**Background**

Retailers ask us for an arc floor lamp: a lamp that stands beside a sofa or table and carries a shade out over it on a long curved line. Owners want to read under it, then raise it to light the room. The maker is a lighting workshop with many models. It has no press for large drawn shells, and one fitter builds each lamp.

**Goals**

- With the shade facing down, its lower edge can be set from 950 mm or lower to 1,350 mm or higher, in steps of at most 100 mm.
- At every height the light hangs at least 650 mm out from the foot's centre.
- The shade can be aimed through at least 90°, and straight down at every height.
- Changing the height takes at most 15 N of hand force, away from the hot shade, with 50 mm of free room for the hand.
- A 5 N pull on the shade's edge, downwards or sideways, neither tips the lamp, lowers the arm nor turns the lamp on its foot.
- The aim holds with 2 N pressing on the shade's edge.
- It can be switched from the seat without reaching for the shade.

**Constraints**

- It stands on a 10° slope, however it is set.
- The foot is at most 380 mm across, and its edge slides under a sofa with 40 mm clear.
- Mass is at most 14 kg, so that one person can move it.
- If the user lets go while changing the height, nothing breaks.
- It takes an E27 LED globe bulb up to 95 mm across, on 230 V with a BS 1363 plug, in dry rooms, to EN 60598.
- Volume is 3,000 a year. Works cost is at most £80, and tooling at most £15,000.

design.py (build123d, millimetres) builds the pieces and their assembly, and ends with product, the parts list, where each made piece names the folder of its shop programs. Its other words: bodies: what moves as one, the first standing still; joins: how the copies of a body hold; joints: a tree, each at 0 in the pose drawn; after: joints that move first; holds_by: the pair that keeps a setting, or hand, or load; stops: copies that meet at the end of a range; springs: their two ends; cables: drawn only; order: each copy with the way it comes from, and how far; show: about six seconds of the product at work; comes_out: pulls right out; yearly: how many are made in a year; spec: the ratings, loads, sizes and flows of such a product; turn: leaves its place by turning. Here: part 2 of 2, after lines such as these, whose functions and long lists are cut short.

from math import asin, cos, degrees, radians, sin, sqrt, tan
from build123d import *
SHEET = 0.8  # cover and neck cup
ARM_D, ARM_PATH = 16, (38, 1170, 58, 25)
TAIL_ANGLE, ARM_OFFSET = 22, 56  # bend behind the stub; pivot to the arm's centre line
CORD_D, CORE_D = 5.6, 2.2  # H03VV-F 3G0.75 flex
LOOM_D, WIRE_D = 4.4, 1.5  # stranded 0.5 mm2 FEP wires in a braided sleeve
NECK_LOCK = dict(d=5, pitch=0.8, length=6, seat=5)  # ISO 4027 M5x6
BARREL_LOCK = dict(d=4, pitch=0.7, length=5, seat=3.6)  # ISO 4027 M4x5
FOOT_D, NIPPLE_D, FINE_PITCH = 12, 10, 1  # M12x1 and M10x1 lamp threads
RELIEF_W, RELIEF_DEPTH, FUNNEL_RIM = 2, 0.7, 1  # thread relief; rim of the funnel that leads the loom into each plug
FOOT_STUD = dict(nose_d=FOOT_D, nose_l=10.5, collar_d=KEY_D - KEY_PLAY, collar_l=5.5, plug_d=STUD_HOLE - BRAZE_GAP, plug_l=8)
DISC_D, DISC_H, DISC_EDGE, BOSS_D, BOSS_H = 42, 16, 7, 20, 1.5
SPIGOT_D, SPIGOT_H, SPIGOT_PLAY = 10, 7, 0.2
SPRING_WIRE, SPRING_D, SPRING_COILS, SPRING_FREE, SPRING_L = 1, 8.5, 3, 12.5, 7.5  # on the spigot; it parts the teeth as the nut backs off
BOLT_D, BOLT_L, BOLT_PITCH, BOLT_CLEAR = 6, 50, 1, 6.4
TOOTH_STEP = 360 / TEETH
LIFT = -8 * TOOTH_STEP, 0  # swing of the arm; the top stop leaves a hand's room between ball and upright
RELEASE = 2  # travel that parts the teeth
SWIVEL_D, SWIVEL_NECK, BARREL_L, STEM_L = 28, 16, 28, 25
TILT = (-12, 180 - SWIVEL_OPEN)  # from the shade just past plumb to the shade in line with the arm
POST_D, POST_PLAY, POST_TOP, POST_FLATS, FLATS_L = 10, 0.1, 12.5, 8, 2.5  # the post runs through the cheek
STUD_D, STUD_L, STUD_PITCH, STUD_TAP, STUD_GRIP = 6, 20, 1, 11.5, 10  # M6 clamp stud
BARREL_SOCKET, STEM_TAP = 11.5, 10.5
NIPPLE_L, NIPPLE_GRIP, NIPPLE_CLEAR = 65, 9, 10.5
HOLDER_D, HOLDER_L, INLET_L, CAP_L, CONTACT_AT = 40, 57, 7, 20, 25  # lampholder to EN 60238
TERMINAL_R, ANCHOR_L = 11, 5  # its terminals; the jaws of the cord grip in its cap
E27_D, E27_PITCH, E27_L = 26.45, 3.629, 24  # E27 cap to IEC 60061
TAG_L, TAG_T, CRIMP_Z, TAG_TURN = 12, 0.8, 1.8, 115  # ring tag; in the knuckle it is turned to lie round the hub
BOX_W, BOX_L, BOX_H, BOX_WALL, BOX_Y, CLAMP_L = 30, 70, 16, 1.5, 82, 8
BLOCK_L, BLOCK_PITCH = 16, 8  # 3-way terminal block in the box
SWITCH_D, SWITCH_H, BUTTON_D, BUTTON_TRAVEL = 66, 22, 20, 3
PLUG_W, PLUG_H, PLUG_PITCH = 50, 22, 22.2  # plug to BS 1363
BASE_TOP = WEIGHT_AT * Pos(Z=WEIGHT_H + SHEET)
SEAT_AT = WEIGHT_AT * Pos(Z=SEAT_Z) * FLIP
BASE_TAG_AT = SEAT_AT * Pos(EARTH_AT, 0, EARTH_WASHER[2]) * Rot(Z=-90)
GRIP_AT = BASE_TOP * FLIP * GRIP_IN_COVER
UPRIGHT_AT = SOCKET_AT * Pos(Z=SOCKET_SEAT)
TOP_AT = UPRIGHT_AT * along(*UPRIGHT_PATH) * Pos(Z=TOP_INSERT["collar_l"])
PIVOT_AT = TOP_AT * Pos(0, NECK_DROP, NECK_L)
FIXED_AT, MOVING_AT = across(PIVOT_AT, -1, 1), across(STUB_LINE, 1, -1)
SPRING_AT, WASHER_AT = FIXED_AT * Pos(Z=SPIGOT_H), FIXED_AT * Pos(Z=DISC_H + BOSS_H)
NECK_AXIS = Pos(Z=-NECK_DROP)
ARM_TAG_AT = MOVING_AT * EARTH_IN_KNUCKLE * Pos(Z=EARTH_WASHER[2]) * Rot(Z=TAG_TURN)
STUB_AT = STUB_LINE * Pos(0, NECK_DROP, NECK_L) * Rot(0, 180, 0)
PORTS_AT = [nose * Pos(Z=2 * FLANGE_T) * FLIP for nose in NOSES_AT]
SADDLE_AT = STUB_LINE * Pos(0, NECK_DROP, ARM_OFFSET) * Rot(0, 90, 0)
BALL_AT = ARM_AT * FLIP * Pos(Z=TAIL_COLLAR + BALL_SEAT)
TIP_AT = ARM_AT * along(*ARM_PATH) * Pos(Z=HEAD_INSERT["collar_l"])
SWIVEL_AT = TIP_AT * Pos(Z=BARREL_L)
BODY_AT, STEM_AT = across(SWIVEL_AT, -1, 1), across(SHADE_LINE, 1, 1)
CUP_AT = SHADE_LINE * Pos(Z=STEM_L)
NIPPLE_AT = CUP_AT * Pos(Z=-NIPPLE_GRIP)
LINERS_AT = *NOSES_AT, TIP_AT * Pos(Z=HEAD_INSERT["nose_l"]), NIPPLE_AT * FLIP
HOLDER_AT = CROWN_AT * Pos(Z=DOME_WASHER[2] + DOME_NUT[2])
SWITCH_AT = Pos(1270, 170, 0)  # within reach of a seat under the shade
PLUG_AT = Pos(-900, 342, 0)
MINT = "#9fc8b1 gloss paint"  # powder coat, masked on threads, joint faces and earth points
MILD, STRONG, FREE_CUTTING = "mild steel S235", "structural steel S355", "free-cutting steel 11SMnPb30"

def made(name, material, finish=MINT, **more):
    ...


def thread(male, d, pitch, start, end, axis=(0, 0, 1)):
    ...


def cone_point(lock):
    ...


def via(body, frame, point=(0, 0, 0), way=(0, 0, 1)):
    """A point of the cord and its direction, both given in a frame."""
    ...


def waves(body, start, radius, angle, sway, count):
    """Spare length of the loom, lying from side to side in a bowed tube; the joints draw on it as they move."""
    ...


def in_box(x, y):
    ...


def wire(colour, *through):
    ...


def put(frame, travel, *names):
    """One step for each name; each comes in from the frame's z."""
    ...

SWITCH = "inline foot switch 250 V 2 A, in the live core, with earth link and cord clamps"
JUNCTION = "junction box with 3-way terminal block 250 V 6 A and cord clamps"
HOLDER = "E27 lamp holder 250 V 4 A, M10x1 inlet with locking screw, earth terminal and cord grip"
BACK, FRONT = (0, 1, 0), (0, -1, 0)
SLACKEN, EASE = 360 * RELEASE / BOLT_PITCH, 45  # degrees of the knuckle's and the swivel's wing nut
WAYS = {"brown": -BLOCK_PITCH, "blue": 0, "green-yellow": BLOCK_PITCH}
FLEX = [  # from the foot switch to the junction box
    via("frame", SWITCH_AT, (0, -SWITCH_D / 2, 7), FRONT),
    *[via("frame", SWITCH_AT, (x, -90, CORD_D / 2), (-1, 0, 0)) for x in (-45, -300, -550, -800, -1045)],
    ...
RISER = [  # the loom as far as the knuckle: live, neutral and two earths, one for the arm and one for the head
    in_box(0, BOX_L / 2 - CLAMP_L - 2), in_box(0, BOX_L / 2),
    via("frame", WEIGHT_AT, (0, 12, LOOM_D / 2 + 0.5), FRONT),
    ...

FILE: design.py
LOOM = [  # on to the holder's cord grip; the arm's earth has left through the braid
    *RISER,
    via("arm", MOVING_AT * NECK_AXIS, (DISC_D / 2, 0, 0), (1, 0, 0)),
    via("arm", SADDLE_AT, (9, 0, -0.5), (-1, 0, 0)),
    via("arm", SADDLE_AT, (-3.5, 0, 12)),
    *waves("arm", SADDLE_AT, ARM_PATH[1], ARM_PATH[2] - TAIL_ANGLE, sway=3.5, count=24),
    via("arm", TIP_AT, (0, 0, -20)),
    via("arm", LINERS_AT[2]),
    via("arm", BODY_AT * Rot(Z=-33), (POST_D / 2 + 3.3, 0, -0.6), (-1, -4, 0)),
    via("head", STEM_AT * Rot(Z=33), (POST_D / 2 + 3.3, 0, -0.6), (1, -4, 0)),
    via("head", NIPPLE_AT),
    via("head", HOLDER_AT, (0, 0, INLET_L + ANCHOR_L + 1)),
]

product = {
    "name": "Arc floor lamp",
    "yearly": 3000,

    "pieces": {
        **made("Base weight", "cast iron", "black paint"),
        **made("Base cover", "steel DC01"),
        **made("Bottom plate", "card", "dark grey card"),
        **made("Floor pad", "felt", "dark grey felt"),
        **made("Foot socket", MILD),
        **made("Foot stud", STRONG, threads=[thread(True, FOOT_D, FINE_PITCH, RELIEF_W, FOOT_STUD["nose_l"])]),
        **made("Upright", MILD),
        **made("Top insert", STRONG),
        **made("Fixed knuckle", "zinc", threads=[thread(False, BOLT_D, BOLT_PITCH, -DISC_H - BOSS_H, SPIGOT_H)]),
        **made("Moving knuckle", "zinc"),
        **made("Knuckle spring", "spring steel", "steel"),
        **made("Stub", STRONG),
        **made("Arm", STRONG),
        **made("Tail insert", MILD),
        **made("Ball", FREE_CUTTING),
        **made("Finial", FREE_CUTTING),
        **made("Head insert", STRONG),
        **made("Swivel body", "brass C360", threads=[thread(False, STUD_D, STUD_PITCH, POST_TOP, POST_TOP - STUD_TAP)]),
        **made("Swivel stem", "brass C360", threads=[thread(False, NIPPLE_D, FINE_PITCH, STEM_L, STEM_L - STEM_TAP, (1, 0, 0))]),
        **made("Keyed washer", "stainless steel 304", "stainless steel"),
        **made("Neck cup", "steel DC01"),
        **made("Spacer", MILD, "zinc steel"),
        **made("Dome", "aluminium 3003-H14", inside="white paint"),
        "Foot washer": {"bought": "wide washer 13 x 40 x 1.5", "finish": "zinc steel", "material": "steel"},
        "Lock washer": {"bought": "toothed lock washer DIN 6798 M12", "finish": "zinc steel", "material": "spring steel"},
        "Foot nut": {"bought": "ISO4035 M12x1"},
        "Neck set screw": cone_point(NECK_LOCK),
        "Pivot bolt": {"bought": "button head screw M6x50, fully threaded", "finish": MINT, "material": "steel",  # only its head is painted
                       "threads": [thread(True, BOLT_D, BOLT_PITCH, 0, -BOLT_L)]},
        "Knuckle washer": {"bought": "ISO7089 M6"},
        "Knuckle wing nut": {"bought": "DIN315 M6", "finish": MINT},  # thread and seat stay bare
        "Ball stud": {"bought": "ROD M6x95"},
        "Barrel set screw": cone_point(BARREL_LOCK),
        "Stop pin": {"bought": "ISO2338 3x10"},
        "Swivel stud": {"bought": "ROD M6x20"},
        "Friction washer": {"bought": "vulcanised fibre washer 22 x 27 x 1", "finish": "grey plastic", "material": "vulcanised fibre"},
        "Swivel spring washer": {"bought": "disc spring 15 x 6.2 x 0.7, free height 1.1", "finish": "blackened steel", "material": "spring steel"},
        "Swivel wing nut": {"bought": "wing nut M6, 46 mm span", "finish": MINT, "material": "steel",  # thread and seat stay bare
                            "threads": [thread(False, STUD_D, STUD_PITCH, 0, 1.3 * STUD_D)]},
        "Nipple": {"bought": "threaded lamp tube M10x1 x 65", "finish": "zinc steel", "material": "steel",
                   "threads": [thread(True, NIPPLE_D, FINE_PITCH, 0, NIPPLE_L)]},
        "Toothed washer": {"bought": "toothed lock washer DIN 6798 M10", "finish": "zinc steel", "material": "spring steel"},
        "Dome washer": {"bought": "wide washer 10.5 x 30 x 1.5", "finish": "zinc steel", "material": "steel"},
        "Nipple nut": {"bought": "ISO4032 M10x1"},
        "Earth screw": {"bought": "ISO7380 M4x6", "finish": "zinc steel"},
        "Earth washer": {"bought": "toothed lock washer DIN 6798 M4", "finish": "zinc steel", "material": "spring steel"},
        "Earth tag": {"bought": "earth ring terminal M4 for 0.5 mm2", "finish": "brass", "material": "brass"},
        "Holder cap": {"bought": HOLDER, "finish": "zinc steel", "material": "steel", "threads": [thread(False, NIPPLE_D, FINE_PITCH, 0, INLET_L)]},
        "Holder cord grip": {"bought": HOLDER, "finish": "white plastic", "material": "PA6 V0"},
        "Lampholder": {"bought": HOLDER, "finish": "white plastic", "material": "PBT-GF30 V0", "grams": 26,
                       "threads": [thread(False, E27_D, E27_PITCH, CONTACT_AT, CONTACT_AT + E27_L)]},
        "Bulb": {"bought": "LED filament globe bulb G95 E27 230 V 6 W", "finish": "#e3c08c clear glass", "material": "glass", "grams": 70,
                 "threads": [thread(True, E27_D, E27_PITCH, 4, E27_L)]},
        "Cord grip": {"bought": "snap-in strain relief grommet for 5.6 mm cord, 10 mm hole", "finish": "white plastic", "material": "PA6"},
        "Edge bush": {"bought": "snap-in nylon cable bush 6 x 6.9 x 26", "finish": "white plastic", "material": "PA6"},
        "Port bush": {"bought": "flanged nylon cable bush 7 x 8 x 9", "finish": "white plastic", "material": "PA6"},
        "Liner bush": {"bought": "flanged nylon cable bush 6 x 6.9 x 26", "finish": "white plastic", "material": "PA6"},
        "Junction box": {"bought": JUNCTION, "finish": "white plastic", "material": "PA6 V0", "grams": 15},
        "Terminal block": {"bought": JUNCTION, "finish": "white plastic", "material": "PA6 V0", "grams": 8},
        "Box screw": {"bought": "ISO7380 M4x8"},
        "Foot switch": {"bought": SWITCH, "finish": "white plastic", "material": "PC V0", "grams": 45},
        "Switch button": {"bought": SWITCH, "finish": "white plastic", "material": "PC V0", "grams": 3},
        "Plug": {"bought": "earthed mains plug BS 1363 250 V, with 2 A fuse in the live core", "finish": "white plastic", "material": "PVC", "grams": 45},
    },
    "bodies": {
        "frame": ["Base weight-1"],
        "knuckle nut": ["Knuckle wing nut-1"],
        "arm": ["Moving knuckle-1", "Neck set screw-2", "Knuckle washer-1", "Earth washer-1", "Earth tag-1", "Earth screw-1", "Port bush-2",
                "Liner bush-2", "Stub-1", "Arm-1", "Tail insert-1", "Ball stud-1", "Ball-1", "Finial-1", "Head insert-1", "Liner bush-3",
                "Swivel body-1", "Barrel set screw-1", "Stop pin-1", "Swivel stud-1", "Friction washer-1", "Keyed washer-1", "Swivel spring washer-1"],
        "swivel nut": ["Swivel wing nut-1"],
        "head": ["Swivel stem-1", "Nipple-1", "Liner bush-4", "Neck cup-1", "Spacer-1", "Toothed washer-1", "Toothed washer-2", "Dome-1",
                 "Dome washer-1", "Nipple nut-1", "Holder cap-1", "Holder cord grip-1", "Lampholder-1", "Bulb-1"],
        "button": ["Switch button-1"],
    },

    "joins": [  # thread locker on the ball stud, swivel stud and pivot bolt is not listed
        ["Foot stud-1", "Foot socket-1", "solder"],  # silver brazed
        ["Upright-1", "Foot socket-1", "solder"],  # silver brazed
        ["Top insert-1", "Upright-1", "solder"],  # silver brazed
        ["Stub-1", "Arm-1", "weld"],  # TIG fillet round the saddle
        ["Tail insert-1", "Arm-1", "solder"],  # silver brazed
        ["Head insert-1", "Arm-1", "solder"],  # silver brazed
        ["Stop pin-1", "Swivel body-1", "press"],
        ["Edge bush-1", "Foot stud-1", "snap"],
        ["Cord grip-1", "Base cover-1", "snap"],
        ["Bottom plate-1", "Base weight-1", "glue"],
        ["Floor pad-1", "Bottom plate-1", "glue"],  # self-adhesive felt
    ],

    "joints": [
        {"name": "knuckle clamp", "type": "screw", "on": "frame", "moves": "knuckle nut", "at": PIVOT_AT.position, "axis": BACK,
         "pitch": BOLT_PITCH, "range": [0, 14 * 360], "comes_out": True},
        {"name": "lift", "type": "turn-slide", "on": "frame", "moves": "arm", "at": PIVOT_AT.position, "axis": FRONT,
         "range": {"slide": [-RELEASE, 0], "turn": LIFT}, "after": {"knuckle clamp": SLACKEN, "lift.slide": -RELEASE},
         "holds_by": ["Fixed knuckle-1", "Moving knuckle-1"]},
        {"name": "swivel clamp", "type": "screw", "on": "arm", "moves": "swivel nut", "at": SWIVEL_AT.position, "axis": BACK,
         "pitch": STUD_PITCH, "range": [0, 9 * 360], "comes_out": True},
        {"name": "tilt", "type": "hinge", "on": "arm", "moves": "head", "at": SWIVEL_AT.position, "axis": FRONT, "range": TILT,
         "after": {"swivel clamp": EASE}, "holds_by": ["Friction washer-1", "Swivel stem-1"]},  # the head does not turn about the arm
        {"name": "switch", "type": "slide", "on": "frame", "moves": "button", "at": (SWITCH_AT * Pos(Z=SWITCH_H)).position,
         "axis": [0, 0, -1], "range": [0, BUTTON_TRAVEL]},
    ],
    "stops": [
        *[{"joint": "lift.turn", "at": a, "between": ["Moving knuckle-1", "Fixed knuckle-1"]} for a in LIFT],
        *[{"joint": "tilt", "at": a, "between": ["Stop pin-1", "Swivel stem-1"]} for a in TILT],
    ],
    "springs": [{"copy": "Knuckle spring-1", "from": ["frame", SPRING_AT.position], "to": ["arm", (SPRING_AT * Pos(Z=SPRING_L)).position]}],
    "cables": [
        {"d": CORD_D, "finish": "white PVC", "through": [
            via("frame", PLUG_AT, (0, -PLUG_W / 2, PLUG_H / 2), FRONT),
            *[via("frame", SWITCH_AT, (x, 90, CORD_D / 2), (1, 0, 0)) for x in range(-2125, 0, 260)],
            via("frame", SWITCH_AT, (0, SWITCH_D / 2, 7), FRONT)]},
        {"d": CORD_D, "finish": "white PVC", "through": FLEX},
        *[{"d": CORE_D, "finish": f"{colour} PVC", "through": [FLEX[-1], in_box(x, -BLOCK_L / 2)]} for colour, x in WAYS.items()],
        *[wire(colour, in_box(x, BLOCK_L / 2), LOOM[0]) for colour, x in WAYS.items()],
        {"d": LOOM_D, "finish": "white braided sleeve", "through": LOOM},
        *[wire(colour, LOOM[-1], via("head", HOLDER_AT, (side * 3, -9, CAP_L - 6), (side, -2, -1)),  # live and neutral, with slack
               via("head", HOLDER_AT, (side * TERMINAL_R, -6, CAP_L))) for colour, side in (("brown", 1), ("blue", -1))],
        wire("green-yellow", LOOM[-1], via("head", HOLDER_AT, (0, 6, CAP_L - 3), BACK),  # earth of the head
             via("head", HOLDER_AT, (0, TERMINAL_R, INLET_L + SHEET / 2), (0, 0, -1))),
        wire("green-yellow", RISER[-1], via("arm", ARM_TAG_AT, (TAG_L, 0, CRIMP_Z), (-1, 0, 0))),  # earth of the arm
        wire("green-yellow", in_box(BLOCK_PITCH, BLOCK_L / 2), in_box(BLOCK_PITCH, BOX_L / 2),  # earth of the base and upright
             via("frame", BASE_TAG_AT, (TAG_L, 0, CRIMP_Z), (-1, 0, 0))),
    ],
    "order": [  # stand and arm are coated once brazed, and a draw wire pulls the loom through as the pieces go on
        {"group": "stand", "steps": [{"put": ["Foot socket-1"]}, *put(SEAT_AT, 20, "Foot stud"), *put(UPRIGHT_AT, 40, "Upright"),
                                     *put(TOP_AT, 30, "Top insert", "Liner bush-1")]},
        {"group": "fixed half", "steps": [{"put": ["Fixed knuckle-1"]}, *put(PORTS_AT[0], 30, "Port bush-1"), *put(MOVING_AT, 55, "Pivot bolt")]},
        {"group": "moving half", "steps": [{"put": ["Moving knuckle-1"]}, *put(PORTS_AT[1], 30, "Port bush-2"),
                                           *put(MOVING_AT, 20, "Earth washer", "Earth tag", "Earth screw")]},
        {"group": "swivel", "steps": [{"put": ["Swivel body-1"]}, *put(BODY_AT, 30, "Stop pin", "Swivel stud")]},
        {"group": "boom", "steps": [
            {"put": ["Arm-1"]}, *put(STUB_AT, 20, "Stub"), *put(BALL_AT, 30, "Tail insert"), *put(TIP_AT, 30, "Head insert", "Liner bush-3", "@swivel"),
            *put(STUB_AT, 30, "Liner bush-2", "@moving half"), *put(BODY_AT, 20, "Neck set screw-2", "Barrel set screw"),
            *put(BALL_AT, 100, "Ball stud", "Ball", "Finial")]},
        {"group": "lined nipple", "steps": [{"put": ["Nipple-1"]}, *put(LINERS_AT[3], 30, "Liner bush-4")]},
        {"group": "shade", "steps": [  # the cap is screwed on empty; the wired holder then clips into it without turning
            {"put": ["Swivel stem-1"]}, *put(CUP_AT, 160, "@lined nipple", "Neck cup", "Toothed washer-1", "Spacer", "Toothed washer-2",
                                             "Dome", "Dome washer", "Nipple nut", "Holder cap", "Holder cord grip", "Lampholder")]},
        {"put": ["Base weight-1"]}, *put(BASE_TOP, 40, "Base cover", "@stand"), *put(SEAT_AT, 30, "Foot washer", "Lock washer", "Foot nut", "Edge bush"),
        *put(TOP_AT, 30, "@fixed half"), *put(FIXED_AT, 50, "Neck set screw-1", "Knuckle spring", "@boom", "Knuckle washer", "Knuckle wing nut"),
        *put(BODY_AT, 50, "Friction washer", "@shade", "Keyed washer", "Swivel spring washer", "Swivel wing nut"), *put(GRIP_AT, 20, "Cord grip"),
        *put(SEAT_AT, 30, "Earth washer-2", "Earth tag-2", "Earth screw-2"),
        {"put": ["Junction box-1", "Terminal block-1"], "from": [0, 0, -1], "travel": 30},
        *put(SEAT_AT, 30, "Box screw-1", "Box screw-2", "Bottom plate", "Floor pad"),
        {"put": ["Foot switch-1", "Switch button-1"], "from": [0, 0, 1], "travel": 30}, *put(BASE_TOP, 30, "Plug"), *put(CUP_AT, 150, "Bulb"),
    ],
    "show": [
        {"move": {"switch": BUTTON_TRAVEL}, "seconds": 0.3},
        {"light": True, "move": {"switch": 0}, "seconds": 0.5},
        {"move": {"knuckle clamp": SLACKEN, "lift.slide": -RELEASE}, "seconds": 0.7},  # a hand on the ball now carries the arm
        {"move": {"lift.turn": -4 * TOOTH_STEP}, "seconds": 1.6},
        {"move": {"knuckle clamp": 0, "lift.slide": 0, "swivel clamp": EASE}, "seconds": 0.7},
        {"move": {"tilt": 75}, "seconds": 1.2},
        {"move": {"tilt": 20}, "seconds": 0.9},
        {"move": {"swivel clamp": 0}, "seconds": 0.3},
    ],
    "spec": {"volts": 230, "watts": 6, "ip": 20, "size": [None, None, 1680],
             "loads": [{"joint": "lift.turn", "newton_metres": 13}, {"joint": "tilt", "newton_metres": 1.5}]},
}
